**Powered load-carrying legs for warehouse and plant staff**

**Who needs it and why**
- Plant operators move cartons through corridors and doorways where a trolley cannot go, and backs suffer.
- They want a worn, powered lower-body exoskeleton that carries a load in front and passes its weight to the floor.
- The first buyers are field-trial teams with a trained technician. Yearly volume: 10 suits.

**What it must do**
- Carry 40 kg in front of the wearer, including two drink cartons of about 225 × 190 × 370 mm and 12.5 kg each.
- Walk on level floors at about 3 km/h, following the wearer without hand controls.
- Run for 2 hours on a 48 V pack that is changed without tools.

**Limits**
- Width 700 mm at most when standing, handles included, to pass ordinary doors.
- Mass 50 kg at most without load.
- Indoor use, with dust and occasional drips.

**Must fit**
- Work shoes 280 to 320 mm long overall.
- Two overhead steadying slings with 10 mm shackle pins, for training.

**Safety**
- If power fails, the load's weight must not come down on the wearer while standing.
- The emergency stop must work without software.
- Body straps must open with either hand.

**Cost and making**
- A premium product: function and safety come before price.
- The maker is a small machine builder. No moulds or dies can be paid for at this volume, and two fitters assemble each suit with hand tools.

# The design

**What the load does to a leg**

The suit is budgeted at 39 kg, so with 40 kg of load it puts 79 kg, or 775 N, on one foot at each step. Three cases size the legs.

- **Knee.** With the thigh 15° forward, the knee stands 380 × sin 15° = 98 mm ahead of the hip. With the hip free, and counting all 76 kg above the foot to be safe, that is 76 × 9.81 × 0.098 = 73 N m on one leg, or 37 N m on each of two.
- **Hip pitch.** The cartons' centre lies 92 mm ahead of the hip axis: 392 N × 0.092 m = 36 N m.
- **Hip roll.** On one leg the waist wants to drop toward the lifted side. The load alone gives 392 N × 58 mm = 23 N m. The waist and the lifted leg bring it to an estimated 61 N m.

**Where the legs stand, and what is driven**

| Question | Chosen | Rejected | Why it loses |
|---|---|---|---|
| Place of the legs | Ahead of the wearer's legs, roll axes 58 mm from the middle | Beside the wearer, about 200 mm from the middle | The load alone gives 392 × 0.2 = 78 N m of roll, more than the whole case above |
| Hip and knee drive | Motor square to the joint's axis, right-angle gearbox, spur stage | Motor on the joint's axis | Link face 26 + brake 20 + motor 98 = 144 mm outward before any gearbox; the chosen drive and cover take 99 |
| Hip roll | Gas spring | A seventh and eighth drive | Each adds 2.2 kg of motor and gearbox for a moment that a spring can bear |
| Power failure | Brakes at knee and hip (the hip's not yet in the model) | Shorted motor windings | Shorting only slows the fall |

Hip pitch, knee and ankle pitch are driven: six drives. Hip roll, hip yaw and ankle roll follow the wearer.

**Hip and knee: 90:1 in two steps**

At 3 km/h a knee bends and straightens by about 50° within 0.45 s. That averages 220 deg/s and peaks near 350. Through 90:1 the motor turns at 5,250 rpm, just inside its 5,300.

- Rated torque is 0.8 N m × 90 × 0.8 = 57.6 N m, taken as 57. At the motor's peak it is 173 N m, so the knee is rated for 170; the controller limits the hip to 150.
- The right-angle gearbox gives 30:1 and bears 60 N m. An 18-tooth pinion on a 54-tooth wheel, module 2, raises that to 180 N m at the joint.
- Eight M6 screws on a 70 mm circle clamp the axle's flange and the wheel to the next link. At 10 kN each and friction of 0.15 they hold 420 N m.
- Two thin bearings, 35 mm apart between centres, carry the joint. Roll puts 61 / 0.035 = 1.7 kN on each, before weight and tooth force.
- The knee brake holds 1.3 × 90 = 117 N m against bending. Its one-way hub lets the knee straighten, so a lifted leg can still be set down.

**The ankle only trims**

A small motor through 150:1 gives 0.25 × 150 × 0.8 = 30 N m, with 70 N m at peak. Against 775 N, the peak lets the load line wander 70 / 775 = 90 mm from the ankle. Beyond that the joint gives way until the sole is flat, and the weight still goes down through the ankle's pin.

**Passive hips that sag little**

Once a hip has rolled in to 1.5° outward, a 1,700 N gas spring bears on a track roller 39 mm from the roll axis: 66 N m against the estimated 61, a thin margin that has to be tested. Coil springs centre the yaw and oppose outward roll. The yaw springs' screws set each hip to its wearer.

**A carrier that can be weighed**

The suit must follow the wearer without hand controls, so it has to know the load. One six-axis force sensor joins carrier and waist, and nothing may bridge it. The bezel therefore stands 2 mm clear of the carrier's skin, and both body straps hang on the waist beam. The deck falls 20° toward the wearer, so cartons lean on the backrest. With the sensor 210 mm along the deck, the cartons' centre is within a few millimetres of plumb above it. Insoles with two force zones report the steps.

**Materials and making at ten a year**

| Pieces | Material | Process | What it asks of the shape |
|---|---|---|---|
| Links, hip blocks and brackets, lids, waist beam, spine | Aluminium 7075-T6 | Milled | Open pockets; 8 mm root radii for a ball mill |
| Carrier frame | 7075-T6 | Laser-cut, drilled | Flat, 10 mm thick |
| Foot plates | 6061-T6 | Laser-cut, drilled | Flat, 6 mm thick |
| Deck, skin, control box | 5052-H32 | Laser-cut, bent or rolled | Even thickness, corner reliefs |
| Wheels, pinions | 16MnCr5 | Turned, hobbed, hardened | Run-out for the hob |
| Axles, pins | 42CrMo4 | Turned | Steps that fall toward the ends |
| Bushes, spring caps | Phosphor bronze | Turned | Round |
| Covers, battery tray, heel stops | PA12 | Printed in nylon powder | No draft or mould split |

Motors, gearboxes, brakes, bearings, resolvers, gas springs, force sensor, battery, insoles and straps are bought.

**Power, cables and stopping**

The pack holds 48 V × 10.5 Ah = 504 Wh. Servo boards for knee and ankle lie in the link channels, close to their motors. The hips' two boards share the box behind the backrest with the main board. One power cable and one bus cable loop from sockets outside each hip to the thigh, and a bundle crosses outside the knee.

The stop button opens two relays in series. Through two stop lines it also takes the supply from every gate driver and every brake. No software is involved. A braking resistor burns what the motors feed back.

**Assembly and service**

Spine, sensor, tray and gas springs go on the waist beam first. Each leg is built aside. Its boards are plugged while the channels are open, then the drives go on over the leads. The legs are hung on the beam, followed by control box, bezel, battery, leg covers, carrier and straps. Each hip or knee drive comes off outward as a unit once its lid and tip bearing are removed. At the ankle the foot and its cross come off first, because the gearbox's screws lie inside the fork. The battery slides out forward after its plug and a ball-lock pin are pulled.

**Check against the brief**

The changes named below are not yet in the model that follows; hip brakes and stronger knee brakes hold up its release.

- **40 kg:** to be tested. On two legs the knee needs 37 N m of its rated 57. If a leg is loaded for 60% of the time, walking averages 73 × √0.6 = 57 N m, with no thermal margin: the knee needs a stronger motor unless measured moments prove lower.
- **3 km/h:** to be tested; motor speed just suffices at 48 V. A nearly empty pack gives about 13 × 3 = 39 V, so a faster winding has to be worked out. Following without hand controls is unproven; its software isn't in the model yet.
- **2 hours:** to be tested. 504 Wh at an estimated 240 W gives 2.1 hours. Hip brakes that draw 6 W each, like the knee's, bring it to 504 / 252 = 2.0 hours, with no margin, and stronger knee brakes draw more, so pack and tray must grow.
- **Pack change without tools:** met; plug and pin pull by hand.
- **Width 700 mm:** met, 632 mm over the grips. In the middling stance the feet lie inside that.
- **Mass 50 kg:** to be confirmed by weighing; the budget is 39 kg.
- **Dust and drips:** to be tested. The hip and knee axles run in sealed bearings, and a hood covers the control box.
- **Shoes 280 to 320 mm:** met, by a heel stop in 10 mm steps, 20 mm each way from 300.
- **Slings:** met, with 11 mm eyes. They steady the suit and are no fall arrest.
- **Power failure:** missed. In the upright stance the weight stays on the legs, 117 N m against 73, or 92 at the drawn left thigh's 19°. The hips coast, so the wearer must take the pitching moment, an estimated 43 N m with the carrier. The ankles coast too; their share has to be worked out. Each hip drive needs a spring-applied brake too, which holds that moment but slips when the wearer pushes a lifted leg forward; its setting has to be tested. One as long as the knee's, 20 mm, would bring the motor's end within about 1 mm of the carrier's skin with the hip rolled in and turned out, so room for it and for the motor's plugs has to be worked out. On one leg with the thigh more than about 24° forward, the brake alone no longer holds. The knee brake must be resized for the highest knee moment in a loaded step, still to be measured, and the longer drive must clear the hip cover; above 180 × 0.8 / 90 = 1.6 N m the gearbox must grow too.
- **Stop without software:** met: each of two break contacts cuts one relay and one stop line. Hips and ankles then coast as above.
- **Straps:** met, with a quick-release buckle ahead of each flank.
- **No moulds:** met; pieces are cut, bent, turned, wound or printed.
- **Hand tools:** not shown; the forces to press in bearings, bushes and pins must be calculated.
- **Cost:** not costed.

Also open:

- High steps and a held deep crouch are beyond the knee, and a step's edge under the toe alone is beyond the ankle. The buyer hasn't yet said whether the work needs them. Before a crouch takes both thighs past 20°, the controller sets both knee brakes, as a lean can put all the weight on one: 117 N m against 76 × 9.81 × 0.38 × sin 20° = 97 N m.
- The wearer's thigh meets the suit's hip after an estimated 60° of swing. The hip's stop slot therefore ends the drive's swing at 58°, short of that contact, yet past the 55° to which the model's own step lifts the thigh. With 2° between them, the angle of contact has to be found on wearers; if it comes sooner, slot and step must both be shortened.
- With the hip at its outer roll stop and turned well out, a leg cover can touch the carrier's skin and bridge the force sensor; cover or skin must be cut back.
- The chest strap's height above the belt is fixed; its post needs more rows of holes.

design.py (build123d, millimetres) builds the pieces and their assembly, and ends with product, the parts list, where each made piece names the folder of its shop programs. Its other words: bodies: what moves as one, the first standing still; joins: how the copies of a body hold; joints: a tree, each at 0 in the pose drawn; stops: copies that meet at the end of a range; couples: gears, screws, belts and cables; followers: pushed along until they touch; springs: their two ends; order: each copy with the way it comes from, and how far; show: about six seconds of the product at work; bends: pressed aside as the other moves; carries: the load of its use; yearly: how many are made in a year; spec: the ratings, loads, sizes and flows of such a product; drives: what moves each axis; tools: tool points with their payload; balances: it walks, flies, swims or balances; harnesses: wires and cables with their ends, holds and runs, cut to length. Part 1 of 5:

FILE: design.py
"""Power assist suit: two powered legs that stand ahead of the wearer's, a waist module and a front carrier."""
import math
from bisect import bisect
from collections import defaultdict
from contextlib import contextmanager
from itertools import accumulate

from build123d import *


# Leg pieces: origin on the link's lower joint, X up the link, Z outward along the joint's axis, Y forward on the left leg.
# Waist and foot pieces: X across, Y aft, Z up.
LEFT, RIGHT = 1, -1
SIDES = {LEFT: "left", RIGHT: "right"}

# Skeleton
THIGH, SHANK = 380, 440
HIP_X, ROLL_Z = 58, 990  # hip roll axis
YAW_BACK, YAW_OUT, HIP_DROP = 60, 6, 80  # yaw axis behind the pitch axis and outside the link plane; roll axis over it
ANKLE_DROP, ANKLE_ROLL_Z = 40, 82  # ankle roll axis under the pitch axis and over the floor
POSE = {LEFT: dict(roll=2.2, yaw=4.5, hip=19), RIGHT: dict(roll=5.8, yaw=13, hip=15)}
ROLL_RANGE, YAW_RANGE = (-10, 20), (-7, 23)  # outward is positive
HIP_RANGE = (-20, 57)  # the stop pin ends the forward swing at 58; the wearer's thigh meets the hip at an estimated 60
KNEE_RANGE, ANKLE_RANGE, ANKLE_TILT = (5, 115), (-25, 38), 12  # toes up is positive
ROLL_STANCE, YAW_STANCE = 4, 8  # a middling stance; the yaw springs' screws set each hip to its wearer's own

# Screws: pitch, clearance hole, depth of a blind thread. Cap screws are class 12.9; all that go into metal are set with threadlocker
PITCH = {3: 0.5, 4: 0.7, 5: 0.8, 6: 1, 8: 1.25, 10: 1.5}
CLEAR = {3: 3.4, 4: 4.5, 5: 5.5, 6: 6.6, 8: 9}
THREAD_DEPTH = {3: 6, 4: 9, 5: 13, 6: 14, 8: 18}
LID_SINK, BEAM_SINK, SEAT_SINK, TOE_SINK = 5.5, 22, 7, 3.5  # counterbores
COVER_GRIP = 3  # a cover's thickness under a screw head
LEAD_IN, END_PLAY, PILOT_PLAY = 0.5, 0.1, 0.04

# Links
LINK_HALF, HEAD_HALF, TONGUE_R = 27, 37, 42
FORK = 14  # half the gap between a link's wall and its lid
LINK_IN, LINK_OUT = -13, 26
TONGUE_IN, TONGUE_OUT, RELIEF_R, ROOT_R = 3, 13, 67, 8  # the tongue runs into the link through a root radius on both faces
LEAD_WAY = 14  # half width of the trough for the knee motor's leads
POCKET_HALF, POCKET_FLOOR, LEDGE = 22.5, -10, -6  # board pocket
THIGH_POCKET, SHANK_POCKET = (116, 306), (84, 322)
THIGH_BOARD, SHANK_BOARD = 211, 227  # middle of the servo board
HEAD_TOP = 103
THIGH_COVER_SCREWS, SHANK_COVER_SCREWS, COVER_SCREW_Z = (150, 290), (130, 300), 16
CABLE_NOTCH, NOTCH_FLOOR, CABLE_BRACKET_SCREWS = (190, 232), 10, (242, 258)
TIE_HOLES, TIE_Z = (227, 238, 249), 45
COOLING_LAND = (20, 41)  # from the board's middle
THIN_PAD, THICK_PAD, PAD_GAP = 1.5, 5, 1.2  # thermal pads in the links and in the control box, each squeezed by a fifth

# Spur stage of hip and knee
MODULE, WHEEL_TEETH, PINION_TEETH, BACKLASH = 2, 54, 18, 0.08
CENTRES = MODULE * (WHEEL_TEETH + PINION_TEETH) / 2
WHEEL_IN, WHEEL_WEB, WHEEL_BORE, WHEEL_RIM = -13, -1, 44, 92
WHEEL_PCD, WHEEL_SCREWS = 70, 8
HIP_WHEEL_TURN, HIP_STOP, KNEE_STOP = 22.5, 45, sum(KNEE_RANGE) / 2  # each stop pin stands between two of its wheel's screws
PINION_FACE, PINION_HUB, PINION_NOSE, PINION_END = (-13.3, 4), 26, 22, 2 * END_PLAY - FORK
WHEEL_ROOM, PINION_ROOM = 58, 22.5
SPLINES, SHAFT, SPLINE_D, SPLINE_WIDTH, SPLINE_PLAY = 6, 13, 16, 3.5, 0.02  # ISO 14, 6 x 13 x 16, centred on its inner diameter
AXLE_BEARING, PINION_BEARING, ANKLE_BEARING, TIP_BEARING = (35, 47, 7), (12, 32, 10), (17, 30, 7), (12, 28, 8)  # 61807, 6201, 6903, 6001
JOURNAL_PRESS = 0.01  # k5: each bearing is pressed onto its shaft by the inner ring, then slides into its housing
AXLE_HOUSING, PINION_HOUSING, ANKLE_HOUSING, TIP_HOUSING = (size[1] for size in (AXLE_BEARING, PINION_BEARING, ANKLE_BEARING, TIP_BEARING))  # H7
ANKLE_SHOULDER, LID_BOSS = FORK + 1.5, (42, 3)
AXLE_SEAT, AXLE_PLAY, AXLE_BORE, AXLE_HOLLOW, AXLE_STUB = 38, 0.03, 28, 37, 10
AXLE_FLANGE, AXLE_HUB, AXLE_FLANGE_IN = 82, 56, WHEEL_WEB - 3  # the wheel's screws clamp this flange and the wheel to the tongue
LID, LID_R, LID_CORNER, LID_RECESS = 10, 59, 8, (70, 1.5)
LID_SCREWS = [(x, k * y) for x, y in ((57, 31), (93, 29)) for k in (1, -1)]
LID_DOWELS = [(CENTRES, 32), (CENTRES, -32)]
STOP_R, STOP_PIN, STOP_PRESS, STOP_SLOT, SHORT_STOP, LONG_STOP = 30, 8, 0.03, 8.5, 16, 22
RESOLVER_D, RESOLVER_PILOT, RESOLVER_H, RESOLVER_Z = 40, 37, 16, 23.5
CLAMP_SCREWS, CLAMP_FLANGE, CLAMP_RING, CLAMP_GAP = [(0, 28.5), (0, -28.5)], 2.5, (37, 1.5), 1.2

# Drives, from the gearbox's output axis: hip and knee take the large one, the ankle the small one
LARGE = dict(half=28, top=85, axis=57, pilot=42, pilot_depth=5, pcd=62, barrel=52, adapter=(106, 114), flange=56,
             motor_pcd=63, motor_screw=4, motor_pilot=30, motor=52, length=80, cap=(44, 18), shaft=8, ratio=30, tip=PINION_BEARING,
             sockets=(-6.5, 6.5))
SMALL = dict(half=25, top=82, axis=60, pilot=ANKLE_HOUSING, pilot_depth=3.4, pcd=42, barrel=38, adapter=(106, 118), flange=40,
             motor_pcd=45, motor_screw=3, motor_pilot=22, motor=36, length=60, cap=(30, 20), shaft=6, ratio=150, tip=TIP_BEARING,
             sockets=(-8, -1))
MOTOR_FLANGE, INPUT_HUB, INPUT_DEPTH, SHAFT_REACH = 5, 16, 16, 14
BRAKE, BRAKE_DISC = 20, (40, 4, 7)  # the knee's holding brake lies between gearbox and adapter; its disc's diameter, from, to
GEARBOX_FLANGE, GEAR_SOCKET_Z, GEARBOX_TIE = 14, 33, 8.5
HIP_DRIVE_TURN = 58  # the hip motor points forward and up, under the deck
CUP_SCREWS = [(0, 12), (0, -12)]

# Passive axes
PIN_PLAY, BUSH_PRESS = 0.06, 0.06  # once pressed in, each pair of bushes is reamed in line and greased
SMALL_BUSH, LARGE_BUSH = (16, 20, 26), (20, 24, 32)  # bore, outside, flange
BUSH_LENGTH, BUSH_FLANGE, PIN_HEAD, PIN_THREAD, PIN_THREAD_LENGTH = 15, 1.8, 4, 10, 16
BUSH_ROOM = 2  # the flange and its end play
BLOCK_HALF, BLOCK_NOSE, BLOCK_WING, BLOCK_BACK, BLOCK_POST = 18, 17, 46, (23, 43), 8
EAR = 16
SPRING_Y, ROLL_SPRING_X, YAW_SPRING_Z = 33, 28, -28
SPRING_D, SPRING_WIRE, SPRING_FITTED, SPRING_FREE, SPRING_COILS = 13, 1.6, 31, 43.5, 8  # 490 to 710 MPa in walking, 1120 at a stop
SPRING_SEAT = (14.5, 3)
SPRING_SCREW, DOG_POINT = (8, 20), (5.5, 4)  # ISO 4028
SPRING_CAP, CAP_SPIGOT, CAP_SOCKET = 1, (9.5, 6), (5.6, 3.5)
TAIL = (6.5, 16.5)  # the hip bracket's lever between the yaw springs
EAR_TIP = (-7, 19)  # its upper ear narrows to pass between the roll spring and the gas spring
YAW_STOP_R, ROLL_STOP_R = 20, 28
ROLL_PIN_TIP = 11  # behind the yaw axis
ROLL_PIN_LOCK, ROLL_GROOVE = (17, -10.5), (15, 5.3)  # the dowel's y and z in the block; diameter and width of the groove that it passes through
ROLL_PRESS, ROLL_DOWEL, ROLL_CAP = 0.06, (5, 32), (30, 6)
PIN_SPIGOT, PIN_SOCKET, PIN_LIFT = 12, (8, 6), 0.2  # a pivot pin's seat in the far ear, its hexagon socket, the air under its head
# Against inward roll a gas spring bears 1700 N on the track roller: 66 N m from 1.5 degrees out, and 7.6 of its stroke are used at the stop
GAS_D, GAS_BODY, GAS_ROD, GAS_STROKE, GAS_X, GAS_TOP = 19, 40, 11, 10, 20, 1060
ROLLER, ROLLER_X, ROLLER_Z = (5, 16, 12), 39, 13  # NATV5: bore, outside, width
ROLLER_TYRE, ROLLER_RACE, ROLLER_WASHER = 11, 10, (12.5, 1.5)
ROLLER_PIN_HEAD, ROLLER_PIN_PLAY, E_CLIP = (8, 1), 0.03, (3.2, 7, 0.6)  # DIN 6799: groove, outside, thickness
ROLLER_PIN_GRIP = BLOCK_BACK[1] - BLOCK_BACK[0] + END_PLAY
ANKLE_R, ANKLE_THROAT, ANKLE_PAD = 32, 28, 72
ANKLE_SCREWS = [(x, y) for x in (37, 63) for y in (18, -18)]
ANKLE_DOWELS, ANKLE_COVER_SCREWS = [(50, 18), (50, -18)], [(6, 22), (6, -22)]
ANKLE_STOP_R, ANKLE_STOP, ANKLE_STOP_SEAT = 25, 41, 10  # the stop pin in the cross: radius, angle ahead of straight down, depth of its hole
CROSS_HALF, CROSS_LENGTH, CROSS_KEEL, CROSS_NECK = 13, 56, 16, -5
YOKE_HALF, YOKE_GAP, YOKE_END, YOKE_TOP = 14, 30, 44, 97
CUSHION, CUSHION_SQUEEZE = 8, 1
YOKE_LAND = round(ANKLE_ROLL_Z - CROSS_KEEL * math.cos(math.radians(ANKLE_TILT)) - CROSS_HALF * math.sin(math.radians(ANKLE_TILT)), 1)
CUSHION_BED = ANKLE_ROLL_Z - CROSS_KEEL + CUSHION_SQUEEZE - CUSHION

# Leg covers: rows of x, y0, y1, z0, z1, fullness, widest line
WALL = 2.5
THIGH_ROWS = [(95, -43, 43, -30, 98, (4, 6), 45), (135, -43, 43, -30, 98, (4, 6), 45), (180, -43, 43, -30, 96, (4, 6), 45),
              (260, -43, 43, -32, 94, (4, 6), 45), (330, -40, 40, -34, 92, (4, 6), 45)]
THIGH_FACE = [(104, -15, 2), (166, -15, 6), (180, -9, 6), (252, -9, 6), (266, -21, 6), (322, -21, 5), (322, 50, 5), (175, 54, 24),
              (175, 110, 0), (131, 110, 0), (129, 55, 20), (104, 12, 10)]
CUP_ROWS = [(35, -43, 43, -30, 98, (4, 6), 45), (80, -43, 43, -30, 99, (4, 6), 45), (135, -43, 43, -30, 98, (4, 6), 45)]
CUP_FACE = [(20, 27, 0), (76, 27, 3), (76, 13, 2), (100, 13, 2), (125, 56, 20), (127, 110, 0), (20, 110, 0)]
SHANK_ROWS = [(98, -33, 33, -30, 41, (5, 6), 15), (165, -33, 33, -30, 44, (5, 6), 15), (215, -33, 33, -30, 52, (5, 6), 15),
              (300, -34, 34, -30, 53, (5, 6), 15), (380, -34, 34, -30, 53, (5, 6), 15)]
SHANK_FACE = [(104, -12, 12), (176, -12, 5), (190, 3, 5), (340, 3, 8), (356, -12, 5), (374, -12, 3), (374, 70, 0), (122, 70, 0), (104, 24, 20)]
SCOOP_ROWS = [(346, -19, 19, 30, 72, 3, 48), (385, -20, 20, 30, 75, 3, 48), (400, -22, 22, 30, 76, 3, 48)]
ANKLE_CUP_ROWS = [(-34, -32, 32, 10, 92, 4, 52), (20, -32, 32, 10, 93, 4, 52), (46, -32, 32, 10, 92, 4, 52)]
TOE_EGG, TOE_CREASE = (50, 80, 45), 6  # blunt end, pointed end, radius; how far the two halves are pushed together
TOE_TIP, TOE_SLOPE, TOE_RIB = (15, -156, 30), 34, (7, 0.5)  # the rib along the crease: width, height
CAP_R, CAP_Z, CAP_SCREWS, CAP_SCREW_Z = 62, (-23, 20), (85, 122), -19
KNEE_CAP_ARC, HIP_GUARD_ARC, TOOTH_GUARD_ARC, LID_FLANK = (42, 152), (46, 129), (153, 318), 77
DOME_R, DOME_TOP, DOME_SCREWS = 46, 52, [(25, 31), (25, -31)]
HIP_COVER_TOP, HIP_COVER_END, HIP_GROMMET = 33.5, 84, (8, 60)
HIP_SOCKETS, SOCKET_THREAD, SOCKET_FRONT, SOCKET_REAR = {"power": (6, 0), "bus": (-21, 0)}, 16, 13, 9
COWL_ROWS = [(196, -15, 15, 30, 66, 4, 46), (215, -15, 15, 30, 66, 4, 46), (265, -15, 15, 30, 61, 4, 46)]

# Foot, with X outward
TREAD, FOOT_PLATE = 4, 6
SOLE = TREAD + FOOT_PLATE
FOOT_OUTLINE = [(-25, -176, 6), (50, -172, 150), (102, -142, 16), (142, -78, 30), (142, 252, 35), (8, 252, 35), (8, 165, 20), (-27, 150, 8)]
YOKE_SCREWS = [(0, y) for y in (-90, -50, -8, 34)]
SHOE_X, SHOE_TOE, SHOE_LENGTH, SHOE_SOLE, EYELET = 74, -45, 300, 14, (190, 36.6)  # a work shoe for a foot of 270
SHOE_ROWS = [(0, -47, 47, -12, 46, (2.6, 5), 14), (75, -55, 55, -12, 52, (2.6, 5), 14), (112, -55, 55, -12, 64, (2.4, 5), 14),
             (177, -47, 47, -12, 90, (2.6, 5), 14), (230, -43, 43, -12, 100, (3.5, 5), 14), (SHOE_LENGTH, -41, 41, -12, 104, (4, 5), 14)]
BRACKET, OUTER_BRACKET_X, INNER_BRACKET_X, BRACKET_TOP = 10, 135, 13, 76
OUTER_BRACKET_SCREWS = (-58, 8, 74)
INNER_BRACKET_SCREWS = {INNER_BRACKET_X + 5 * k: (69 + 13 * k, 108 + 13 * k) for k in (-1, 0, 1)}  # a pair for each of three shoe widths
SIDE_GUARD, SIDE_GUARD_SCREWS = 13, [(-32, 23), (52, 23)]
STRAP_Y, STRAP_Z, FOOT_STRAP = 60, 40, 18
BUCKLE_SCREWS = (STRAP_Y - 20, STRAP_Y + 20)
TOE_STOP_SCREWS, TOE_STOP_Y = (-28, 28), -52
TOE_COVER_SCREW = (0, -(YOKE_GAP + YOKE_END) / 2)
TOE_BLOCK_Y, TOE_BLOCK_H, TOE_BLOCK_SCREWS, TOE_TAB_SCREWS = -160, 10, (-17, 17), [(-7, -4), (7, -4)]
# The heel stop is set along two rows of threads, for feet of 250 to 290
HEEL_R, HEEL_WALL, HEEL_EAR, HEEL_ROW_X, SIZE_STEP = 44, 4, 5, 54, 10
HEEL_Y = SHOE_TOE + SHOE_LENGTH + 1 - HEEL_R
HEEL_SCREWS, HEEL_ROWS = ([(k * HEEL_ROW_X, n * SIZE_STEP) for k in (1, -1) for n in steps] for steps in ((-3, -1), range(-5, 2)))

# Waist
BEAM_HALF, BEAM_Y, BEAM_Z, LEDGE_Y, LEDGE_Z = 100, (105, 145), (968, 1054), 83, 1042
SPINE_HALF, SPINE_ROOT, SPINE_SPIGOT, SPINE_SCREWS, SPINE_UNDER, SPINE_NOSE = 9, 1002, 3, (1012, 1028, 1044), 1024, 12
BEAM_BOSS, BEAM_LUG, LEDGE_X = 33, (86, 120, 1063), 74
BELT_SCREWS = [(-90, 1008), (90, 1008)]
BODY_FRONT, PADDING = BEAM_Y[1] + 20, 6  # belt and chest pad keep the wearer behind this plane
POST_HALF, POST_BACK, POST_Z, POST_WEB, POST_RIB = 22, BODY_FRONT - PADDING, (996, 1262), 3, 6
POST_SCREWS, POST_SINK = [(x, z) for x in (-12, 12) for z in (1006, 1062)], 8
CHEST_Z = 1232
CHEST_SCREWS = [(0, CHEST_Z - 16), (0, CHEST_Z + 16)]

# The chopper's resistor lies on the spine's right side, which takes its heat; the thermostat lies on the spine's hump above it
RESISTOR, RESISTOR_BODY, RESISTOR_FOOT, RESISTOR_LUG = (65.5, 47.5, 24.5), 27, 3.5, (44, 12)  # a lug's reach from the middle, and its height
RESISTOR_HOLES = [(x, y) for x in (-17.5, 17.5) for y in (-18.5, 18.5)]
RESISTOR_AT = Location(Plane(origin=(-SPINE_HALF, 20, 1054), x_dir=(0, 1, 0), z_dir=(-1, 0, 0)))
HUMP_Y, HUMP_TOP = (-14, 56), 1079
THERMOSTAT_AT, THERMOSTAT_TAB, THERMOSTAT_LEADS = Pos(0, 24, HUMP_TOP), 1.3, (22, 2.5)

# Control box: on top of the waist beam, behind the carrier's backrest
BOX_HALF, BOX_Y, BOX_Z, BOX_SHEET, HOOD_SKIRT, HOOD_PLAY = 196, (91, 133), (1072, 1190), 2, 7, 0.5
BOX_MID = sum(BOX_Z) / 2
BOX_SCREWS = [(x, 120) for x in (-113, 113)]
PILLARS = [(k * x, z) for k in (1, -1) for x, z in ((184, 1088), (96, 1134))]
PILLAR = BOX_Y[1] - BOX_Y[0] - BOX_SHEET
HIP_BOARD_X, HIP_BOARD_Z, MAIN_BOARD_Z, STANDOFF = 95, 1163, 1109, 6
GROMMET_HOLE, GROMMET_X, GROMMET_Y, FRONT_GROMMET = 20, {"drive": 134, "feed": 161}, 114, (140, 1106)  # every plug passes these holes
STOP_BUTTON, CHOPPER_GROMMET = (112, 1122), (-108, 1092)
BOARD = 1.6
SERVO_BOARD, SERVO_HOLES = (180, 42), [(x, y) for x in (-85, 85) for y in (-16, 16)]
MAIN_BOARD, MAIN_HOLES = (176, 60), [(x, y) for x in (-83, 83) for y in (-25, 25)] + [(14, 0)]
LAMP_BOARD, LAMP_HOLES = (136, 14), [(-63, 0), (63, 0)]

# Battery and bezel
BATTERY, BATTERY_FRONT, BATTERY_Z = (148, 225, 36), -350, 978
BATTERY_SOCKET = (9, BATTERY_FRONT + BATTERY[1], 998)
TRAY_WALL, TRAY_PLAY, TRAY_FRONT, TRAY_FLARE, PLUG_WINDOW = 3, 0.6, -284, (3, 10), 10
TRAY_SCREWS = (-174, -201, -228, -255)
LOCK_X, LOCK_AT, LOCK_LUG, LOCK_PIN, LOCK_GRIP = -20, (-112, 996), 12, 6, 25  # the pack's lug and its ball-lock pin
BEZEL_SCREWS, BEZEL_TAB_X = [(-258, 984), (-258, 1004)], 83
BEZEL_FACE, BEZEL_EDGE = -316, 10
BEZEL_SECTIONS = [(-268, 101, 72, 1059), (BEZEL_FACE, 98, 69, 1057)]  # y, half width below and above, top
LIGHT_BAR, LIGHT_Z, LAMP_Y, LIGHT_SCREWS = (122, 10, 4), 1038, -306, [(-56, 0), (56, 0)]
LIGHT_BAR_AT = Pos(0, BEZEL_FACE + LIGHT_BAR[2] + 0.5, LIGHT_Z) * Rot(90, 0, 0)

# Carrier
CARRIER_HALF, CARRIER_FRONT, CARRIER_BACK, CARRIER_Z = 245, -280, 60, (972, 1225)
SKIN, FRONT_R, FRONT_ARC, SKIN_FLAT = 1.5, 700, 12, 4
CORNER_R = ((CARRIER_HALF - FRONT_R * math.sin(math.radians(FRONT_ARC)) - SKIN_FLAT * math.cos(math.radians(FRONT_ARC)))
            / (1 - math.sin(math.radians(FRONT_ARC))))
SKIN_HEM = [(-274, 972), (-190, 992)]  # the lower edge rises round the corners
SKIN_NOTCHES = [(89, 1021), (68, 1048)]  # half width and top, behind the bezel
DECK_TILT, DECK, DECK_LENGTH, DECK_HOLE = 20, 3, 350, 5
DECK_FLANGE, DECK_FLANGE_Y, BACKREST = 34, (150, 338), (190, 170)
DECK_SCREWS = [(0, 60), (0, 320)] + [(k * x, y) for k in (1, -1) for x, y in ((190, 100), (224, 290))]
SIDE_SCREWS, SIDE_SCREW_Z = (200, 245, 325), -21
SLING_EYE, SLING_HOLE, SLING_LUG = (-57, 1158), 11, 15
SIDE_PLATE, SIDE_PLATE_FRONT, SIDE_RIVETS = 3, -118, [(-104, 1040), (-104, 1095), (-30, 1050), (46, 1040)]
GRIP_D, GRIP_BEND, GRIP_OUT, GRIP_Y, GRIP_Z = 16, 32, 58, (-90, 40), 1005
COLLAR_D, COLLAR_H, COLLAR_FLOOR = 28, 10, 2
FRAME, SENSOR_D, SENSOR_H, SENSOR_Y, SENSOR_PCD, SENSOR_PILOT, SENSOR_DOWEL, SENSOR_PIN = 10, 120, 36, 210, 100, 50, (0, 38), 6
SENSOR_SOCKET = (110, 12)  # angle, height
SEAT, SEAT_SCREWS = 12, [(0, y) for y in (-52, -34, 52, 70)]
CARTON, CARTON_X, LOAD_STRAP, WEBBING = (224, 370, 192), 114, 30, 1.5
BUCKLE_Z, KEEPER_Z = (6, 66), (156, 176)
DECK_AT = Pos(0, CARRIER_FRONT, CARRIER_Z[1]) * Rot(-DECK_TILT, 0, 0)
SENSOR_AT = DECK_AT * Pos(0, SENSOR_Y, -DECK - FRAME - SENSOR_H)
STRAP_SLOT, STRAP_SLOT_Z = (36, 11), 1209

UP, DOWN = (Align.CENTER, Align.CENTER, Align.MIN), (Align.CENTER, Align.CENTER, Align.MAX)
CUT, KEEP = Mode.SUBTRACT, Mode.INTERSECT


# ---------------------------------------------------------------- sketches and features

def polar(r, angle, x=0, y=0):
    return x + r * math.cos(math.radians(angle)), y + r * math.sin(math.radians(angle))


def bolt_circle(d, count, first=0, x=0, y=0):
    return [polar(d / 2, first + k * 360 / count, x, y) for k in range(count)]


def mirrored(half):
    """The corners of an outline that is symmetric about its first axis."""
    return half + [(x, -y, *rest) for x, y, *rest in half[::-1]]


def joined(runs):
    """A face bounded by corners (one point) and arcs (three points), with straight lines between them."""
    with BuildSketch(mode=Mode.PRIVATE) as sketch:
        with BuildLine():
            for run, after in zip(runs, runs[1:] + runs[:1]):
                if len(run) == 3:
                    ThreePointArc(*run)
                if (Vector(run[-1]) - Vector(after[0])).length > 1e-6:
                    Line(run[-1], after[0])
        make_face()
    return sketch.sketch


def outline(corners):
    """A polygon through (x, y) or (x, y, corner radius)."""
    points, runs = [Vector(c[:2]) for c in corners], []
    for k, (p, corner) in enumerate(zip(points, corners)):
        r = corner[2] if len(corner) > 2 else 0
        a, b = (points[k - 1] - p).normalized(), (points[(k + 1) % len(points)] - p).normalized()
        half = math.radians(a.get_angle(b)) / 2
        runs.append([p + a * (r / math.tan(half)), p + (a + b).normalized() * (r / math.sin(half) - r), p + b * (r / math.tan(half))] if r else [p])
    return joined(runs)


def wrapped(circles):
    """The outline of a band led anticlockwise round circles (x, y, r)."""
    leave = [math.degrees(math.atan2(b[1] - a[1], b[0] - a[0]) - math.acos((a[2] - b[2]) / math.dist(a[:2], b[:2])))
             for a, b in zip(circles, circles[1:] + circles[:1])]
    return joined([[polar(r, leave[k - 1] + f * ((leave[k] - leave[k - 1]) % 360), x, y) for f in (0, 0.5, 1)] for k, (x, y, r) in enumerate(circles)])


def patch(x0, x1, y0, y1, r=0):
    return outline([(x0, y0, r), (x1, y0, r), (x1, y1, r), (x0, y1, r)])


def disc(d, x=0, y=0):
    return Face(Wire.make_circle(d / 2, Plane((x, y, 0))))


def sector(r0, r1, a0, a1):
    return joined([[polar(r1, a) for a in (a0, (a0 + a1) / 2, a1)], [polar(r0, a) for a in (a1, (a0 + a1) / 2, a0)]])


def arc_slot(r, width, a, b, x=0, y=0):
    """From angle a to angle b, with round ends."""
    w, middle = width / 2, (a + b) / 2
    return joined([[polar(r + w, t, x, y) for t in (a, middle, b)], [polar(w, b + t, *polar(r, b, x, y)) for t in (0, 90, 180)],
                   [polar(r - w, t, x, y) for t in (b, middle, a)], [polar(w, a + t, *polar(r, a, x, y)) for t in (180, 270, 360)]])


def stop_slot(r, middle, swing, x=0, y=0):
    """The slot in which a stop pin at radius r swings so far to each side."""
    half = swing - math.degrees((STOP_SLOT - STOP_PIN) / 2 / r)
    return arc_slot(r, STOP_SLOT, middle - half, middle + half, x, y)


def along_z(sketch, z0, z1, mode=Mode.ADD):
    extrude(Plane.XY.offset(z0) * sketch, z1 - z0, dir=(0, 0, 1), mode=mode)


def along_y(sketch, y0, y1, mode=Mode.ADD):
    """The sketch is drawn in (x, z)."""
    extrude(Plane.XZ.offset(-y0) * sketch, y1 - y0, dir=(0, 1, 0), mode=mode)


def along_x(sketch, x0, x1, mode=Mode.ADD):
    """The sketch is drawn in (y, z)."""
    extrude(Plane.YZ.offset(x0) * sketch, x1 - x0, dir=(1, 0, 0), mode=mode)


def turned(profile, mode=Mode.ADD):
    """Revolves corners (radius, z) about Z."""
    revolve(Plane.XZ * outline(profile), Axis.Z, mode=mode)


def facing(point, way):
    return Location(Plane(origin=point, z_dir=way))


def on_z(z, spots, way=1):
    """Places on a face square to Z; way is the side that is open."""
    return [facing((x, y, z), (0, 0, way)) for x, y in spots]


def on_y(y, spots, way=1):
    return [facing((x, y, z), (0, way, 0)) for x, z in spots]


def on_x(x, spots, way=1):
    return [facing((x, y, z), (way, 0, 0)) for y, z in spots]


def holes(places, d, depth, mouth=0):
    """Plain holes; mouth is the diameter of a 90 degree lead-in or countersink."""
    with Locations(*places):
        Cylinder(d / 2, depth, align=DOWN, mode=CUT)
        if mouth:
            Cone(d / 2, mouth / 2, (mouth - d) / 2, align=DOWN, mode=CUT)


def seats(places, d, depth):
    holes(places, d, depth, d + 2 * LEAD_IN)


def tap_drill(size):
    return round(size - PITCH[size] + 0.01, 1)


def tapped(places, size):
    """Blind threads, drilled three pitches deeper."""
    holes(places, size, THREAD_DEPTH[size])
    holes(places, tap_drill(size), THREAD_DEPTH[size] + 3 * PITCH[size])


def bosses(places, d, height):
    with Locations(*places):
        Cylinder(d / 2, height, align=UP)


def gear_outline(teeth):
    """Involute teeth of 20 degrees, the first on +X; the hob's root fillets are left out"""
    pitch_r, pressure = MODULE * teeth / 2, math.radians(20)
    base, tip, root = pitch_r * math.cos(pressure), pitch_r + MODULE, pitch_r - 1.25 * MODULE
    involute = lambda a: math.tan(a) - a
    half = lambda r: math.degrees((math.pi * MODULE / 2 - BACKLASH) / 2 / pitch_r + involute(pressure) - involute(math.acos(min(base / r, 1))))
    start, runs = max(base, root), []
    radii = (start, (start + tip) / 2, tip)
    for k in range(teeth):
        a = k * 360 / teeth
        flanks = [[polar(r, a - half(r)) for r in radii], [polar(r, a + half(r)) for r in radii[::-1]]]
        runs += [[polar(root, a - half(root))], *flanks, [polar(root, a + half(root))]] if root < base else flanks
    return joined(runs)


def section(x, y0, y1, z0, z1, n, mid):
    """The outline across X at x, widest at height mid. n: 2 an ellipse, 6 nearly square, above and below."""
    y, half, edges = (y0 + y1) / 2, (y1 - y0) / 2, []
    for high, power in zip((z1 - mid, z0 - mid), n):
        turns = [k * math.pi / 400 for k in range(401)]
        rise = [abs(math.sin(t)) ** (2 / power) if 0 < k < 400 else 0 for k, t in enumerate(turns)]
        fine = [(x, y + half * math.copysign(abs(math.cos(t)) ** (2 / power), math.cos(t)), mid + high * r) for t, r in zip(turns, rise)]
        run = [0, *accumulate(math.dist(a, b) for a, b in zip(fine, fine[1:]))]
        spots = [(bisect(run, s := run[-1] * k / 12) - 1, s) for k in range(1, 12)]
        between = [Vector(fine[i]) + (Vector(fine[i + 1]) - Vector(fine[i])) * ((s - run[i]) / (run[i + 1] - run[i])) for i, s in spots]
        ways = [Vector(0, 0, way * high).normalized() * (run[-1] / 12) for way in (1, -1)]
        edges.append(Edge.make_spline([Vector(fine[0]), *between, Vector(fine[-1])], ways, parameters=list(range(13)), scale=False))
    return Wire(edges)


def closing(row, depth, how):
    """Rows that close an end over depth: a "dome", a barrel about "z", or "flat" with an edge of that radius."""
    x, y0, y1, z0, z1, n, mid = row
    y, out = (y0 + y1) / 2, []
    for f in (0.12, 0.2, 0.3, 0.4, 0.5, 0.6, 0.7, 0.8, 0.87, 0.93, 0.97, 0.99, 1):
        fy, fz = {"dome": (f, f), "z": (f, 1 - (1 - f) ** 4 * 1.3), "flat": (1, 1)}[how]
        edge = abs(depth) * (1 - f) * (how == "flat")
        out.append((x + depth * (1 - math.sqrt(1 - f * f)), y + (y0 - y) * fy + edge, y + (y1 - y) * fy - edge,
                    mid + (z0 - mid) * fz + edge, mid + (z1 - mid) * fz - edge, n, mid))
    return out


def even(rows):
    """Rows at even steps, on curves that pass through the given ones without overshooting."""
    flat = [(*r[:5], *(r[5] if isinstance(r[5], tuple) else (r[5], r[5])), r[6]) for r in rows]
    steps = [math.hypot(b[0] - a[0], max(abs(v - u) for u, v in zip(a[1:5], b[1:5]))) for a, b in zip(flat, flat[1:])]
    rates = [[(v - u) / h for u, v in zip(a, b)] for a, b, h in zip(flat, flat[1:], steps)]
    slopes = [rates[0], *([2 * p * q / (p + q) if p * q > 0 else 0 for p, q in zip(a, b)] for a, b in zip(rates, rates[1:])), rates[-1]]
    out, count = [], min(max(round(sum(steps) / 15), 20), 40)
    for i in range(count):
        s, k = i * sum(steps) / (count - 1), 0
        while k < len(steps) - 1 and s > steps[k]:
            s, k = s - steps[k], k + 1
        t, h = s / steps[k], steps[k]
        r = [(1 + 2 * t) * (1 - t) ** 2 * a + t * (1 - t) ** 2 * h * p + t * t * (3 - 2 * t) * b + t * t * (t - 1) * h * q
             for a, b, p, q in zip(flat[k], flat[k + 1], slopes[k], slopes[k + 1])]
        out.append((*r[:5], (r[5], r[6]), r[7]))
    return out


def body(rows, wall=0.0, start=None, end=None):
    """A smooth solid along X through rows; with wall, the room inside it. start, end: (depth, how) closes that end."""
    rows = [(x, y0 + wall, y1 - wall, z0 + wall, z1 - wall, n, mid) for x, y0, y1, z0, z1, n, mid in rows]
    for way, how in ((1, start), (-1, end)):
        first, rest = (rows[0], rows[1:]) if way > 0 else (rows[-1], rows[-2::-1])
        first = (first[0] + way * (wall if how else -bool(wall)), *first[1:])
        rows = ((closing(first, way * (how[0] - wall), how[1]) if how else [first]) + rest)[::way]
    return Solid.make_loft([section(*r) for r in even(rows)])


# ---------------------------------------------------------------- links

def gearbox_screws(drive, x=0, turn=0):
    return bolt_circle(drive["pcd"], 4, 45 + turn, x)


def gear_room(turn):
    """What a gear head leaves free for wheel and pinion. The two horns that remain carry the lid."""
    with BuildSketch(mode=Mode.PRIVATE) as room:
        Circle(WHEEL_ROOM)
        add(patch(0, 50, -40 * (turn <= 0), 40 * (turn >= 0)))  # blunts the horns that stand free
        add(disc(2 * PINION_ROOM, CENTRES))
    return room.sketch


def gear_head(turn, swing, skew=0):
    """The seats of a hip or knee drive in the link that carries it"""
    _, outside, width = AXLE_BEARING
    along_z(gear_room(turn), -FORK, FORK, CUT)
    seats(on_z(FORK, [(0, 0)], -1), AXLE_HOUSING, width)
    holes(on_z(FORK, [(0, 0)], -1), outside - 4, width + 0.5)
    seats(on_z(LINK_OUT, [(0, 0)]), RESOLVER_PILOT, LINK_OUT - FORK)
    seats(on_z(LINK_OUT, [(CENTRES, 0)]), LARGE["pilot"], LINK_OUT - FORK)  # the pinion passes through it
    tapped(on_z(LINK_OUT, gearbox_screws(LARGE, CENTRES, turn)), 5)
    holes(on_z(LINK_OUT, CLAMP_SCREWS), 3, LINK_OUT - FORK)
    tapped(on_z(-FORK, LID_SCREWS, -1), 5)
    holes(on_z(-FORK, LID_DOWELS, -1), 4, 10)
    along_z(stop_slot(STOP_R, 180 + skew, swing), FORK, TONGUE_IN + SHORT_STOP + 0.5, CUT)


def stop_swing(travel):
    """The stop pin of a driven joint meets its slot's end just past the controller's range."""
    return (travel[1] - travel[0]) / 2 + 1


def stop_spots(length, stop, r=STOP_R):
    """Two holes in a tongue or an ankle cross: the stop pin goes into the one for its side."""
    return [polar(r, 180 + k * stop, length) for k in (1, -1)]


def tongue(length, stop, turn, blended):
    """A link's upper end, which carries the wheel and the axle. Until they are blended, its roots are square steps"""
    for face, k in ((TONGUE_IN, -1), (TONGUE_OUT, 1)):
        foot, brow, clear = RELIEF_R - ROOT_R, face + k * ROOT_R, face + k * LINK_OUT
        root = [(RELIEF_R, face, ROOT_R)] if blended else [(foot, face), (foot, brow), (RELIEF_R, brow)]
        revolve(Pos(length, 0, 0) * (Plane.XZ * outline([(0, face), *root, (RELIEF_R, clear), (0, clear)])), Axis((length, 0, 0), (0, 0, 1)), mode=CUT)
    thick = TONGUE_OUT - TONGUE_IN
    seats(on_z(TONGUE_IN, [(length, 0)], -1), AXLE_SEAT, thick)
    holes(on_z(TONGUE_IN, bolt_circle(WHEEL_PCD, WHEEL_SCREWS, turn, length), -1), 6, thick)
    holes(on_z(TONGUE_IN, stop_spots(length, stop), -1), STOP_PIN, thick)


def board_pocket(span, middle):
    """The channel of a link: two ledges for the servo board, and a land under its transistors"""
    along_z(patch(*span, -POCKET_HALF, POCKET_HALF, 8), LEDGE, LINK_OUT, CUT)
    free = SERVO_HOLES[-1][0] - 4
    along_z(patch(middle - free, middle + free, -POCKET_HALF, POCKET_HALF, 8), LEDGE - PAD_GAP, LEDGE, CUT)
    along_z(patch(middle - free - 12, middle + free + 12, -11, 11, 8), LEDGE - PAD_GAP, LEDGE, CUT)  # keeps the ledges off the tracks
    hollows = [(span[0], middle - free - 14), (middle - free, middle + COOLING_LAND[0]), (middle + COOLING_LAND[1], middle + free)]
    for x0, x1 in (hollow for hollow in hollows if hollow[1] > hollow[0]):
        along_z(patch(x0, x1, -POCKET_HALF, POCKET_HALF, 8), POCKET_FLOOR, LEDGE, CUT)
    holes(on_z(LEDGE, [(middle + x, y) for x, y in SERVO_HOLES]), 3, LEDGE - LINK_IN)


def cable_notch(blended):
    """The cables' way through both walls of the thigh. Until they are blended, its corners are square steps"""
    sides = []
    for wall, k in zip(CABLE_NOTCH, (1, -1)):
        foot, brow = wall + k * ROOT_R, NOTCH_FLOOR + ROOT_R
        root = [(wall, NOTCH_FLOOR, ROOT_R)] if blended else [(wall, brow), (foot, brow), (foot, NOTCH_FLOOR)]
        sides += [(wall, LINK_OUT), *root][::k]
    along_y(outline(sides), -LINK_HALF, LINK_HALF, CUT)


def wall_screws(xs, ways=(1, -1), half=LINK_HALF):
    return [place for way in ways for place in on_y(way * half, [(x, COVER_SCREW_Z) for x in xs], way)]


def link_outline(length, head):
    with BuildSketch(mode=Mode.PRIVATE) as sketch:
        add(patch(0, length, -LINK_HALF, LINK_HALF))
        add(head)
        add(disc(2 * TONGUE_R, length))
        fillet([v for v in sketch.vertices() if abs(abs(v.Y) - LINK_HALF) < 1e-6], 12)
    return sketch.sketch


def make_thigh_link(blended=True):
    lug = [(CENTRES + x, -HEAD_HALF - proud, 6) for x, proud in ((-12, 0), (-7, 3), (7, 3), (12, 0))]  # round the lid's dowel
    head = outline(mirrored([(-HEAD_HALF, -HEAD_HALF, HEAD_HALF), *lug, (HEAD_TOP, -HEAD_HALF, 12), (HEAD_TOP + 24, -LINK_HALF + 2, 0)]))
    with BuildPart() as link:
        along_z(link_outline(THIGH, head), -FORK, LINK_OUT)
        along_z(patch(HEAD_TOP, THIGH, -50, 50), -FORK, LINK_IN, CUT)
        gear_head(0, stop_swing(KNEE_RANGE))
        holes(on_z(LINK_OUT, DOME_SCREWS), 3, LINK_OUT - FORK)
        tongue(THIGH, HIP_STOP, HIP_WHEEL_TURN, blended)
        board_pocket(THIGH_POCKET, THIGH_BOARD)
        cable_notch(blended)
        along_z(patch(THIGH_POCKET[1] - 10, THIGH, -LEAD_WAY, LEAD_WAY), TONGUE_OUT + ROOT_R, LINK_OUT, CUT)
        holes(wall_screws(THIGH_COVER_SCREWS + CABLE_BRACKET_SCREWS), 3, LINK_HALF - POCKET_HALF)
    return link.part


def make_shank_link(blended=True):
    head = outline(mirrored([(-ANKLE_R, -ANKLE_R, ANKLE_R), (20, -ANKLE_R, 12), (40, -LINK_HALF + 2, 0)]))
    with BuildPart() as link:
        along_z(link_outline(SHANK, head), -FORK, LINK_OUT)
        along_z(patch(ANKLE_PAD, SHANK, -50, 50), -FORK, LINK_IN, CUT)
        along_z(patch(-50, ANKLE_THROAT, -50, 50), -FORK, FORK, CUT)
        seats(on_z(LINK_OUT, [(0, 0)]), ANKLE_HOUSING, LINK_OUT - ANKLE_SHOULDER)
        holes(on_z(LINK_OUT, [(0, 0)]), ANKLE_HOUSING - 4, LINK_OUT - FORK)
        holes(on_z(FORK, gearbox_screws(SMALL), -1), CLEAR[5], LINK_OUT - FORK)
        holes(on_z(FORK, gearbox_screws(SMALL), -1), 9.5, LID_SINK)
        tapped(on_z(-FORK, ANKLE_SCREWS, -1), 5)
        holes(on_z(-FORK, ANKLE_DOWELS, -1), 4, 10)
        tongue(SHANK, KNEE_STOP, 0, blended)
        board_pocket(SHANK_POCKET, SHANK_BOARD)
        along_z(patch(34, 78, -11, 11, 8), POCKET_FLOOR, LINK_OUT, CUT)
        along_z(patch(336, 363, -POCKET_HALF, POCKET_HALF, 8), POCKET_FLOOR, LINK_OUT, CUT)
        holes(wall_screws(SHANK_COVER_SCREWS), 3, LINK_HALF - POCKET_HALF)
    return link.part


EAR_GAP = BLOCK_HALF + BUSH_ROOM
EAR_TOP, EAR_BOTTOM = HIP_DROP + EAR_GAP + EAR, HIP_DROP - EAR_GAP - EAR
YAW_PIN, ANKLE_PIN = (EAR_TOP - EAR_BOTTOM, EAR), (2 * YOKE_END, YOKE_END - YOKE_GAP)  # over the fork, and one ear


def pivot_seats(places, grip, ear):
    """The near ear takes the pin's shank, the far one its spigot."""
    seats(places, SMALL_BUSH[0], ear + 1)
    holes(places, PIN_SPIGOT, grip)


def yaw_stop_spot(s):
    back, out = polar(YAW_STOP_R, YAW_STANCE)
    return -s * (YAW_BACK + back), YAW_OUT + out


def make_hip_bracket(s):
    """The hip's gear head, with two ears for the yaw pin and a lever for the yaw springs"""
    corners = [(-HEAD_HALF, HEAD_HALF, HEAD_HALF), (-HEAD_HALF, -HEAD_HALF, HEAD_HALF), (EAR_BOTTOM, -HEAD_HALF, 8), (EAR_BOTTOM, -YAW_BACK - 42, 2),
               (EAR_BOTTOM + EAR, -YAW_BACK - 42, 2), (EAR_BOTTOM + EAR, -HEAD_HALF, 5.5), (EAR_TOP - EAR, -HEAD_HALF, 5.5),
               (EAR_TOP - EAR, -YAW_BACK - 28, 2), (EAR_TOP, -YAW_BACK - 28, 2), (EAR_TOP, 0, 20), (HEAD_TOP, HEAD_HALF, 8)]
    inner, outer = ([(HIP_DROP + YAW_SPRING_Z, -s * (YAW_BACK + SPRING_Y + lean))] for lean in (0.5, -1))
    with BuildPart() as bracket:
        along_z(outline([(x, s * y, r) for x, y, r in corners]), -FORK, LINK_OUT)
        gear_head(s * HIP_DRIVE_TURN, stop_swing(HIP_RANGE), s * (HIP_STOP - sum(HIP_RANGE) / 2))
        holes(on_z(LINK_OUT, DOME_SCREWS), 3, LINK_OUT - FORK)
        for edge, (z0, z1) in ((EAR_BOTTOM - 1, TAIL), (EAR_TOP + 1, EAR_TIP)):
            tip = patch(edge, HIP_DROP, -s * (YAW_BACK + 16), -s * (YAW_BACK + 50))
            along_z(tip, -FORK, z0, CUT)
            along_z(tip, z1, LINK_OUT, CUT)
        holes(on_z(TAIL[0], inner, -1) + on_z(TAIL[1], outer), *SPRING_SEAT)
        pivot_seats(on_x(EAR_TOP, [(-s * YAW_BACK, YAW_OUT)]), *YAW_PIN)
        holes(on_x(EAR_TOP, [yaw_stop_spot(s)]), STOP_PIN, EAR)
    return bracket.part


def cap_screws(r, ways=(1, -1)):
    return [facing((*polar(r, k * a), CAP_SCREW_Z), (*polar(1, k * a), 0)) for k in ways for a in CAP_SCREWS]


def lid_outline(more=0):
    return wrapped([(0, 0, LID_R + more), (*LID_SCREWS[3], LID_CORNER + more), (*LID_SCREWS[2], LID_CORNER + more)])


def lid_fixings(screws, dowels):
    holes(on_z(-FORK - LID, screws, -1), CLEAR[5], LID)
    holes(on_z(-FORK - LID, screws, -1), 9.5, LID_SINK)
    holes(on_z(-FORK, dowels), 4, LID)


def lid_seat(x, d, width, relief=LID):
    """The shoulder touches the outer ring only."""
    seats(on_z(-FORK, [(x, 0)]), d, width)
    holes(on_z(-FORK, [(x, 0)]), round(d) - 4, relief)


def make_gear_lid():
    with BuildPart() as lid:
        along_z(lid_outline(), -FORK - LID, -FORK)
        bosses(on_z(-FORK - LID, [(CENTRES, 0)], -1), *LID_BOSS)
        lid_seat(0, AXLE_HOUSING, AXLE_BEARING[2])
        lid_seat(CENTRES, PINION_HOUSING, PINION_BEARING[2] + END_PLAY, PINION_BEARING[2] + 1)
        lid_fixings(LID_SCREWS, LID_DOWELS)
        holes(on_z(-FORK - LID, [(0, 0)], -1), *LID_RECESS)
        for spoke in range(45, 360, 90):  # lightening pockets
            along_z(arc_slot(39, 21, spoke + 20, spoke + 70), -FORK - 6.5, -FORK, CUT)
        tapped(cap_screws(LID_R), 3)
    return lid.part


ANKLE_STOP_SPOTS, ANKLE_STOP_TIP = stop_spots(0, ANKLE_STOP, ANKLE_STOP_R), ANKLE_STOP_SEAT - CROSS_HALF - SHORT_STOP


def make_ankle_lid():
    with BuildPart() as lid:
        along_z(wrapped([(0, 0, ANKLE_R), (*ANKLE_SCREWS[3], 9), (*ANKLE_SCREWS[2], 9)]), -FORK - LID, -FORK)
        lid_seat(0, TIP_HOUSING, TIP_BEARING[2])
        lid_fixings(ANKLE_SCREWS, ANKLE_DOWELS)
        holes(on_z(-FORK, ANKLE_COVER_SCREWS), 3, LID)
        for s in SIDES:  # a stop slot for each side
            slot = stop_slot(ANKLE_STOP_R, 180 - s * (ANKLE_STOP + sum(ANKLE_RANGE) / 2), stop_swing(ANKLE_RANGE))
            along_z(slot, ANKLE_STOP_TIP - 0.5, -FORK, CUT)
    return lid.part


def spline_corners(play=0):
    """The six ribs of a gearbox's shaft, or the grooves of its hub."""
    half, tip = (SPLINE_WIDTH - play) / 2, SPLINE_D / 2 - 10 * play
    rib = [(tip, -half), (tip, half), (half / math.tan(math.pi / SPLINES), half)]
    return [polar(y, a + 90, *polar(x, a)) for a in range(0, 360, 360 // SPLINES) for x, y in rib]


def make_ankle_cross(splined=True):
    """Splined on the ankle gearbox's shaft; its flat keel rocks on the cushion and stops on the yoke"""
    keel, hub = -ANKLE_DROP - CROSS_KEEL, (END_PLAY - FORK, ANKLE_SHOULDER - END_PLAY)
    with BuildPart() as cross:
        along_z(outline(mirrored([(keel, -CROSS_LENGTH / 2, 4), (-26, -CROSS_LENGTH / 2, 1), (CROSS_NECK, -18, 6), (18, -18, 18)])), -CROSS_HALF, CROSS_HALF)
        along_z(disc(21), *hub)
        holes(on_z(-CROSS_HALF, ANKLE_STOP_SPOTS, -1), STOP_PIN, ANKLE_STOP_SEAT)
        seats(on_z(hub[1], [(0, 0)]), SHAFT, hub[1] - hub[0])
        if splined:
            along_z(outline(spline_corners()), *hub, CUT)
        for way in (1, -1):
            seats(on_y(way * CROSS_LENGTH / 2, [(-ANKLE_DROP, 0)], way), SMALL_BUSH[1], CROSS_LENGTH)
    return cross.part


ROLL_DOWEL_AT = on_x(BLOCK_NOSE + 2, [ROLL_PIN_LOCK])


def roller_pin_at(s):
    return on_y(BLOCK_BACK[1], [(-s * ROLLER_X, ROLLER_Z)])


def make_hip_block(s):
    """Joins the roll pin to the yaw pin. Its inner wing forks round the track roller; the outer wing and the posts carry the centring springs"""
    (front, back), (bore, outside, width) = BLOCK_BACK, ROLLER
    post, foot, fork = BLOCK_WING - BLOCK_POST, YAW_SPRING_Z - 10, width / 2 + END_PLAY
    plan = [(BLOCK_NOSE, -BLOCK_NOSE, BLOCK_NOSE), (BLOCK_NOSE, front, 7.5), (BLOCK_WING, front, 2), (BLOCK_WING, back, 2)]
    with BuildPart() as block:
        along_z(outline(plan + [(-x, y, r) for x, y, r in plan[::-1]]), foot, BLOCK_HALF)
        along_z(patch(-post, post, -30, 50), foot, -BLOCK_HALF, CUT)
        for way in (1, -1):
            seats(on_z(way * BLOCK_HALF, [(0, 0)], way), SMALL_BUSH[1], 2 * BLOCK_HALF)
            holes(on_x(way * BLOCK_WING, [(SPRING_Y, YAW_SPRING_Z)], way), SPRING_SCREW[0], BLOCK_POST)
        holes(ROLL_DOWEL_AT, ROLL_DOWEL[0], 2 * BLOCK_NOSE + 4)
        along_z(patch(-s * (ROLLER_X - 12), -s * (BLOCK_WING + 8), SPRING_Y - fork, SPRING_Y + fork, 3.5), ROLLER_Z - outside / 2 - 1, BLOCK_HALF, CUT)
        holes(roller_pin_at(s), bore, back - front)
        holes(on_z(BLOCK_HALF, [(s * ROLL_SPRING_X, SPRING_Y)]), *SPRING_SEAT)
        along_z(stop_slot(YAW_STOP_R, 90, (YAW_RANGE[1] - YAW_RANGE[0]) / 2), BLOCK_HALF - 4.5, BLOCK_HALF, CUT)
        seats(on_y(back, [(0, 0)]), LARGE_BUSH[0], back - ROLL_PIN_TIP)
        holes(on_y(back, [(s * ROLL_STOP_R, 0)]), STOP_PIN, LONG_STOP - 6)
    return block.part

# ---------------------------------------------------------------- turned pieces

def wheel_profile():
    tip, rim, bore = MODULE * (WHEEL_TEETH + 2) / 2, WHEEL_RIM / 2, WHEEL_BORE / 2
    return [(tip, WHEEL_IN), (tip, TONGUE_IN), (bore, TONGUE_IN), (bore, WHEEL_WEB + LEAD_IN), (bore + LEAD_IN, WHEEL_WEB),
            (rim - 1, WHEEL_WEB), (rim, WHEEL_WEB - 1), (rim, WHEEL_IN)]


def make_wheel():
    with BuildPart() as wheel:
        along_z(gear_outline(WHEEL_TEETH), WHEEL_IN, TONGUE_IN)
        turned([(0, WHEEL_IN), (0, TONGUE_IN), *wheel_profile()[2:]], CUT)
        holes(on_z(TONGUE_IN, bolt_circle(WHEEL_PCD, WHEEL_SCREWS)), CLEAR[6], TONGUE_IN - WHEEL_WEB)
    return wheel.part


def make_pinion():
    with BuildPart() as pinion:
        along_z(gear_outline(PINION_TEETH), *PINION_FACE)
        along_z(disc(PINION_HUB), PINION_FACE[1], TONGUE_OUT)
        along_z(disc(PINION_NOSE), PINION_END, PINION_FACE[0])
        seats(on_z(TONGUE_OUT, [(0, 0)]), SHAFT, TONGUE_OUT - PINION_END)
        along_z(outline(spline_corners()), PINION_END, TONGUE_OUT, CUT)
    return pinion.part


def axle_steps():
    """Diameter, from, to: lid journal, collar, hub, flange, wheel pilot, tongue pilot, wall journal, resolver stub."""
    journal, end, collar = AXLE_BEARING[0] + JOURNAL_PRESS, FORK + AXLE_BEARING[2], END_PLAY - FORK
    hub, shoulder = AXLE_FLANGE_IN - 2, TONGUE_IN - 0.2  # the shoulder stays clear of the tongue
    return [(journal, -end, collar), (AXLE_SEAT, collar, hub), (AXLE_HUB, hub, AXLE_FLANGE_IN), (AXLE_FLANGE, AXLE_FLANGE_IN, WHEEL_WEB),
            (WHEEL_BORE - AXLE_PLAY, WHEEL_WEB, shoulder), (AXLE_SEAT - AXLE_PLAY, shoulder, FORK),
            (journal, FORK, end), (14, end, RESOLVER_Z), (AXLE_STUB + 0.02, RESOLVER_Z, RESOLVER_Z + RESOLVER_H)]


def stepped(steps, chamfer=0.3):
    """The corners of a stepped shaft, with a lead-in on each step that faces an end."""
    thickest, corners = max(range(len(steps)), key=lambda k: steps[k][0]), []
    for k, (d, z0, z1) in enumerate(steps):
        corners += [(d / 2 - chamfer, z0), (d / 2, z0 + chamfer)] if k <= thickest else [(d / 2, z0)]
        corners += [(d / 2, z1 - chamfer), (d / 2 - chamfer, z1)] if k >= thickest else [(d / 2, z1)]
    return corners


def make_axle():
    steps = axle_steps()
    with BuildPart() as axle:
        turned([(0, steps[0][1]), *stepped(steps), (0, steps[-1][2])])
        holes(on_z(steps[0][1], [(0, 0)], -1), AXLE_BORE, AXLE_HOLLOW)
        holes(on_z(WHEEL_WEB, bolt_circle(WHEEL_PCD, WHEEL_SCREWS)), CLEAR[6], WHEEL_WEB - AXLE_FLANGE_IN)
    return axle.part


def clamp_profile():
    """The hat seats on the link and presses the resolver down through an O-ring, squeezed by a fifth."""
    top, bore = RESOLVER_Z + RESOLVER_H + CLAMP_GAP, RESOLVER_D / 2 + 0.1
    return [(33, LINK_OUT), (33, LINK_OUT + CLAMP_FLANGE), (22, LINK_OUT + CLAMP_FLANGE), (22, top + 1), (21.5, top + 1.5),
            (16.5, top + 1.5), (16.5, top), (bore, top), (bore, LINK_OUT + LEAD_IN), (bore + LEAD_IN, LINK_OUT)]


def make_resolver_clamp():
    with BuildPart() as clamp:
        turned(clamp_profile())
        holes(on_z(LINK_OUT + CLAMP_FLANGE, CLAMP_SCREWS), CLEAR[3], CLAMP_FLANGE)
    return clamp.part


def bush_steps(size):
    return [(size[1] + BUSH_PRESS, -BUSH_LENGTH, 0), (size[2], 0, BUSH_FLANGE)]


def make_bush(size):
    with BuildPart() as bush:
        turned([(0, -BUSH_LENGTH), *stepped(bush_steps(size)), (0, BUSH_FLANGE)])
        seats(on_z(BUSH_FLANGE, [(0, 0)]), size[0], BUSH_LENGTH + BUSH_FLANGE)
    return bush.part


ROLL_PIN = BEAM_Y[1] + BUSH_ROOM - YAW_BACK - ROLL_PIN_TIP
ROLL_GROOVE_Z = [ROLL_PIN_LOCK[0] - ROLL_PIN_TIP - ROLL_PIN + k * ROLL_GROOVE[1] / 2 for k in (-1, 1)]
THREAD_RELIEF = (7.8, 2)  # diameter, width


def pivot_steps(grip, ear):
    """Thread, spigot, shank, head. The nut clamps the far ear against the shank's shoulder, and leaves the fork unbent."""
    return [(PIN_THREAD, -grip - PIN_THREAD_LENGTH, 1 - grip), (PIN_SPIGOT - 0.03, 1 - grip, ear - grip), (SMALL_BUSH[0] - PIN_PLAY, ear - grip, PIN_LIFT),
            (22, PIN_LIFT, PIN_HEAD)]


def pivot_corners(grip, ear):
    steps = pivot_steps(grip, ear)
    return stepped(steps, 1)[:2] + stepped(steps)[2:]


def make_pivot_pin(grip, ear):
    (d, width), (flats, depth), neck = THREAD_RELIEF, PIN_SOCKET, pivot_steps(grip, ear)[0][2]
    with BuildPart() as pin:
        turned([(0, -grip - PIN_THREAD_LENGTH), *pivot_corners(grip, ear), (0, PIN_HEAD)])
        turned([(d / 2, neck), (d / 2, neck - width), (6, neck - width), (6, neck)], CUT)
        holes(on_z(PIN_HEAD, [(0, 0)]), flats + 0.2, depth + 2)
        along_z(hexagon(flats), PIN_HEAD - depth, PIN_HEAD, CUT)
    return pin.part


def roll_pin_corners():
    seat, journal, mouth = (LARGE_BUSH[0] + ROLL_PRESS) / 2, (LARGE_BUSH[0] - PIN_PLAY) / 2, BLOCK_BACK[1] - ROLL_PIN_TIP - ROLL_PIN
    return [(seat - LEAD_IN, -ROLL_PIN), (seat, 2 * LEAD_IN - ROLL_PIN), (seat, mouth - 1), (journal, mouth - LEAD_IN), (journal, -LEAD_IN), (journal - LEAD_IN, 0)]


def make_roll_pin():
    """Pressed to the floor of its seat in the hip block. The dowel finds its groove however it is turned; the roll cap keeps it in the waist beam."""
    with BuildPart() as pin:
        turned([(0, -ROLL_PIN), *roll_pin_corners(), (0, 0)])
        revolve(Plane.XZ * patch(ROLL_GROOVE[0] / 2, LARGE_BUSH[0], *ROLL_GROOVE_Z), Axis.Z, mode=CUT)
        tapped(on_z(0, [(0, 0)]), 8)
    return pin.part


def make_roll_cap():
    d, thick = ROLL_CAP
    with BuildPart() as cap:
        turned([(0, 0), *stepped([(d, 0, thick)]), (0, thick)])
        holes(on_z(thick, [(0, 0)]), CLEAR[8], thick, COUNTERSUNK[8][0])
    return cap.part


def make_gas_spring():
    """z = 0 is its base."""
    with BuildPart() as tube:
        turned([(0, 0), (GAS_D / 2, 0, 0.5), (GAS_D / 2, -GAS_BODY, 1), (0, -GAS_BODY)])
        holes(on_z(0, [(0, 0)]), 6, 10)
        holes(on_z(-24 + GAS_STROKE, [(0, 0)]), 15.1, GAS_STROKE + 6)
        holes(on_z(-GAS_BODY, [(0, 0)], -1), GAS_ROD + 0.06, 12)
    return tube.part


def make_gas_spring_rod():
    with BuildPart() as rod:
        turned([(0, -24), (7.5, -24), (7.5, -30), (GAS_ROD / 2, -30), (GAS_ROD / 2, -GAS_BODY - GAS_STROKE, 0.5), (0, -GAS_BODY - GAS_STROKE)])
    return rod.part


def roller_core(gap=0):
    """Inner ring, needles and side washers as one"""
    (bore, _, width), (washer, thick) = ROLLER, ROLLER_WASHER
    rim, inside = washer / 2 + gap, width / 2 - thick - gap
    return mirrored([(bore / 2, -width / 2), (rim, -width / 2), (rim, -inside), (ROLLER_RACE / 2 + gap, -inside)])


def make_roller_inner_ring():
    with BuildPart() as ring:
        turned(roller_core())
    return ring.part


def make_roller_outer_ring():
    """It rolls on the flat end of the gas spring's rod: 1100 MPa at the stop."""
    bore, outside, _ = ROLLER
    with BuildPart() as ring:
        turned(mirrored([(bore / 2, -ROLLER_TYRE / 2, 0), (outside / 2, -ROLLER_TYRE / 2, 0.3)]))
        turned(roller_core(0.04), CUT)
    return ring.part


def make_roller_pin():
    (head, height), (groove, _, thick), r = ROLLER_PIN_HEAD, E_CLIP, (ROLLER[0] - ROLLER_PIN_PLAY) / 2
    near, far, tip = -ROLLER_PIN_GRIP, -ROLLER_PIN_GRIP - thick - 0.05, -ROLLER_PIN_GRIP - 2.5
    with BuildPart() as pin:
        turned([(0, height), (head / 2, height, 0.3), (head / 2, 0), (r, 0), (r, near), (groove / 2, near), (groove / 2, far), (r, far),
                (r, tip + LEAD_IN), (r - LEAD_IN, tip), (0, tip)])
    return pin.part


def make_e_clip():
    """Open toward X."""
    groove, outside, thick = E_CLIP
    with BuildPart() as clip:
        along_z(disc(outside) - disc(groove), 0, thick)
        along_z(patch(0, outside, -0.4 * groove, 0.4 * groove), 0, thick, CUT)
    return clip.part
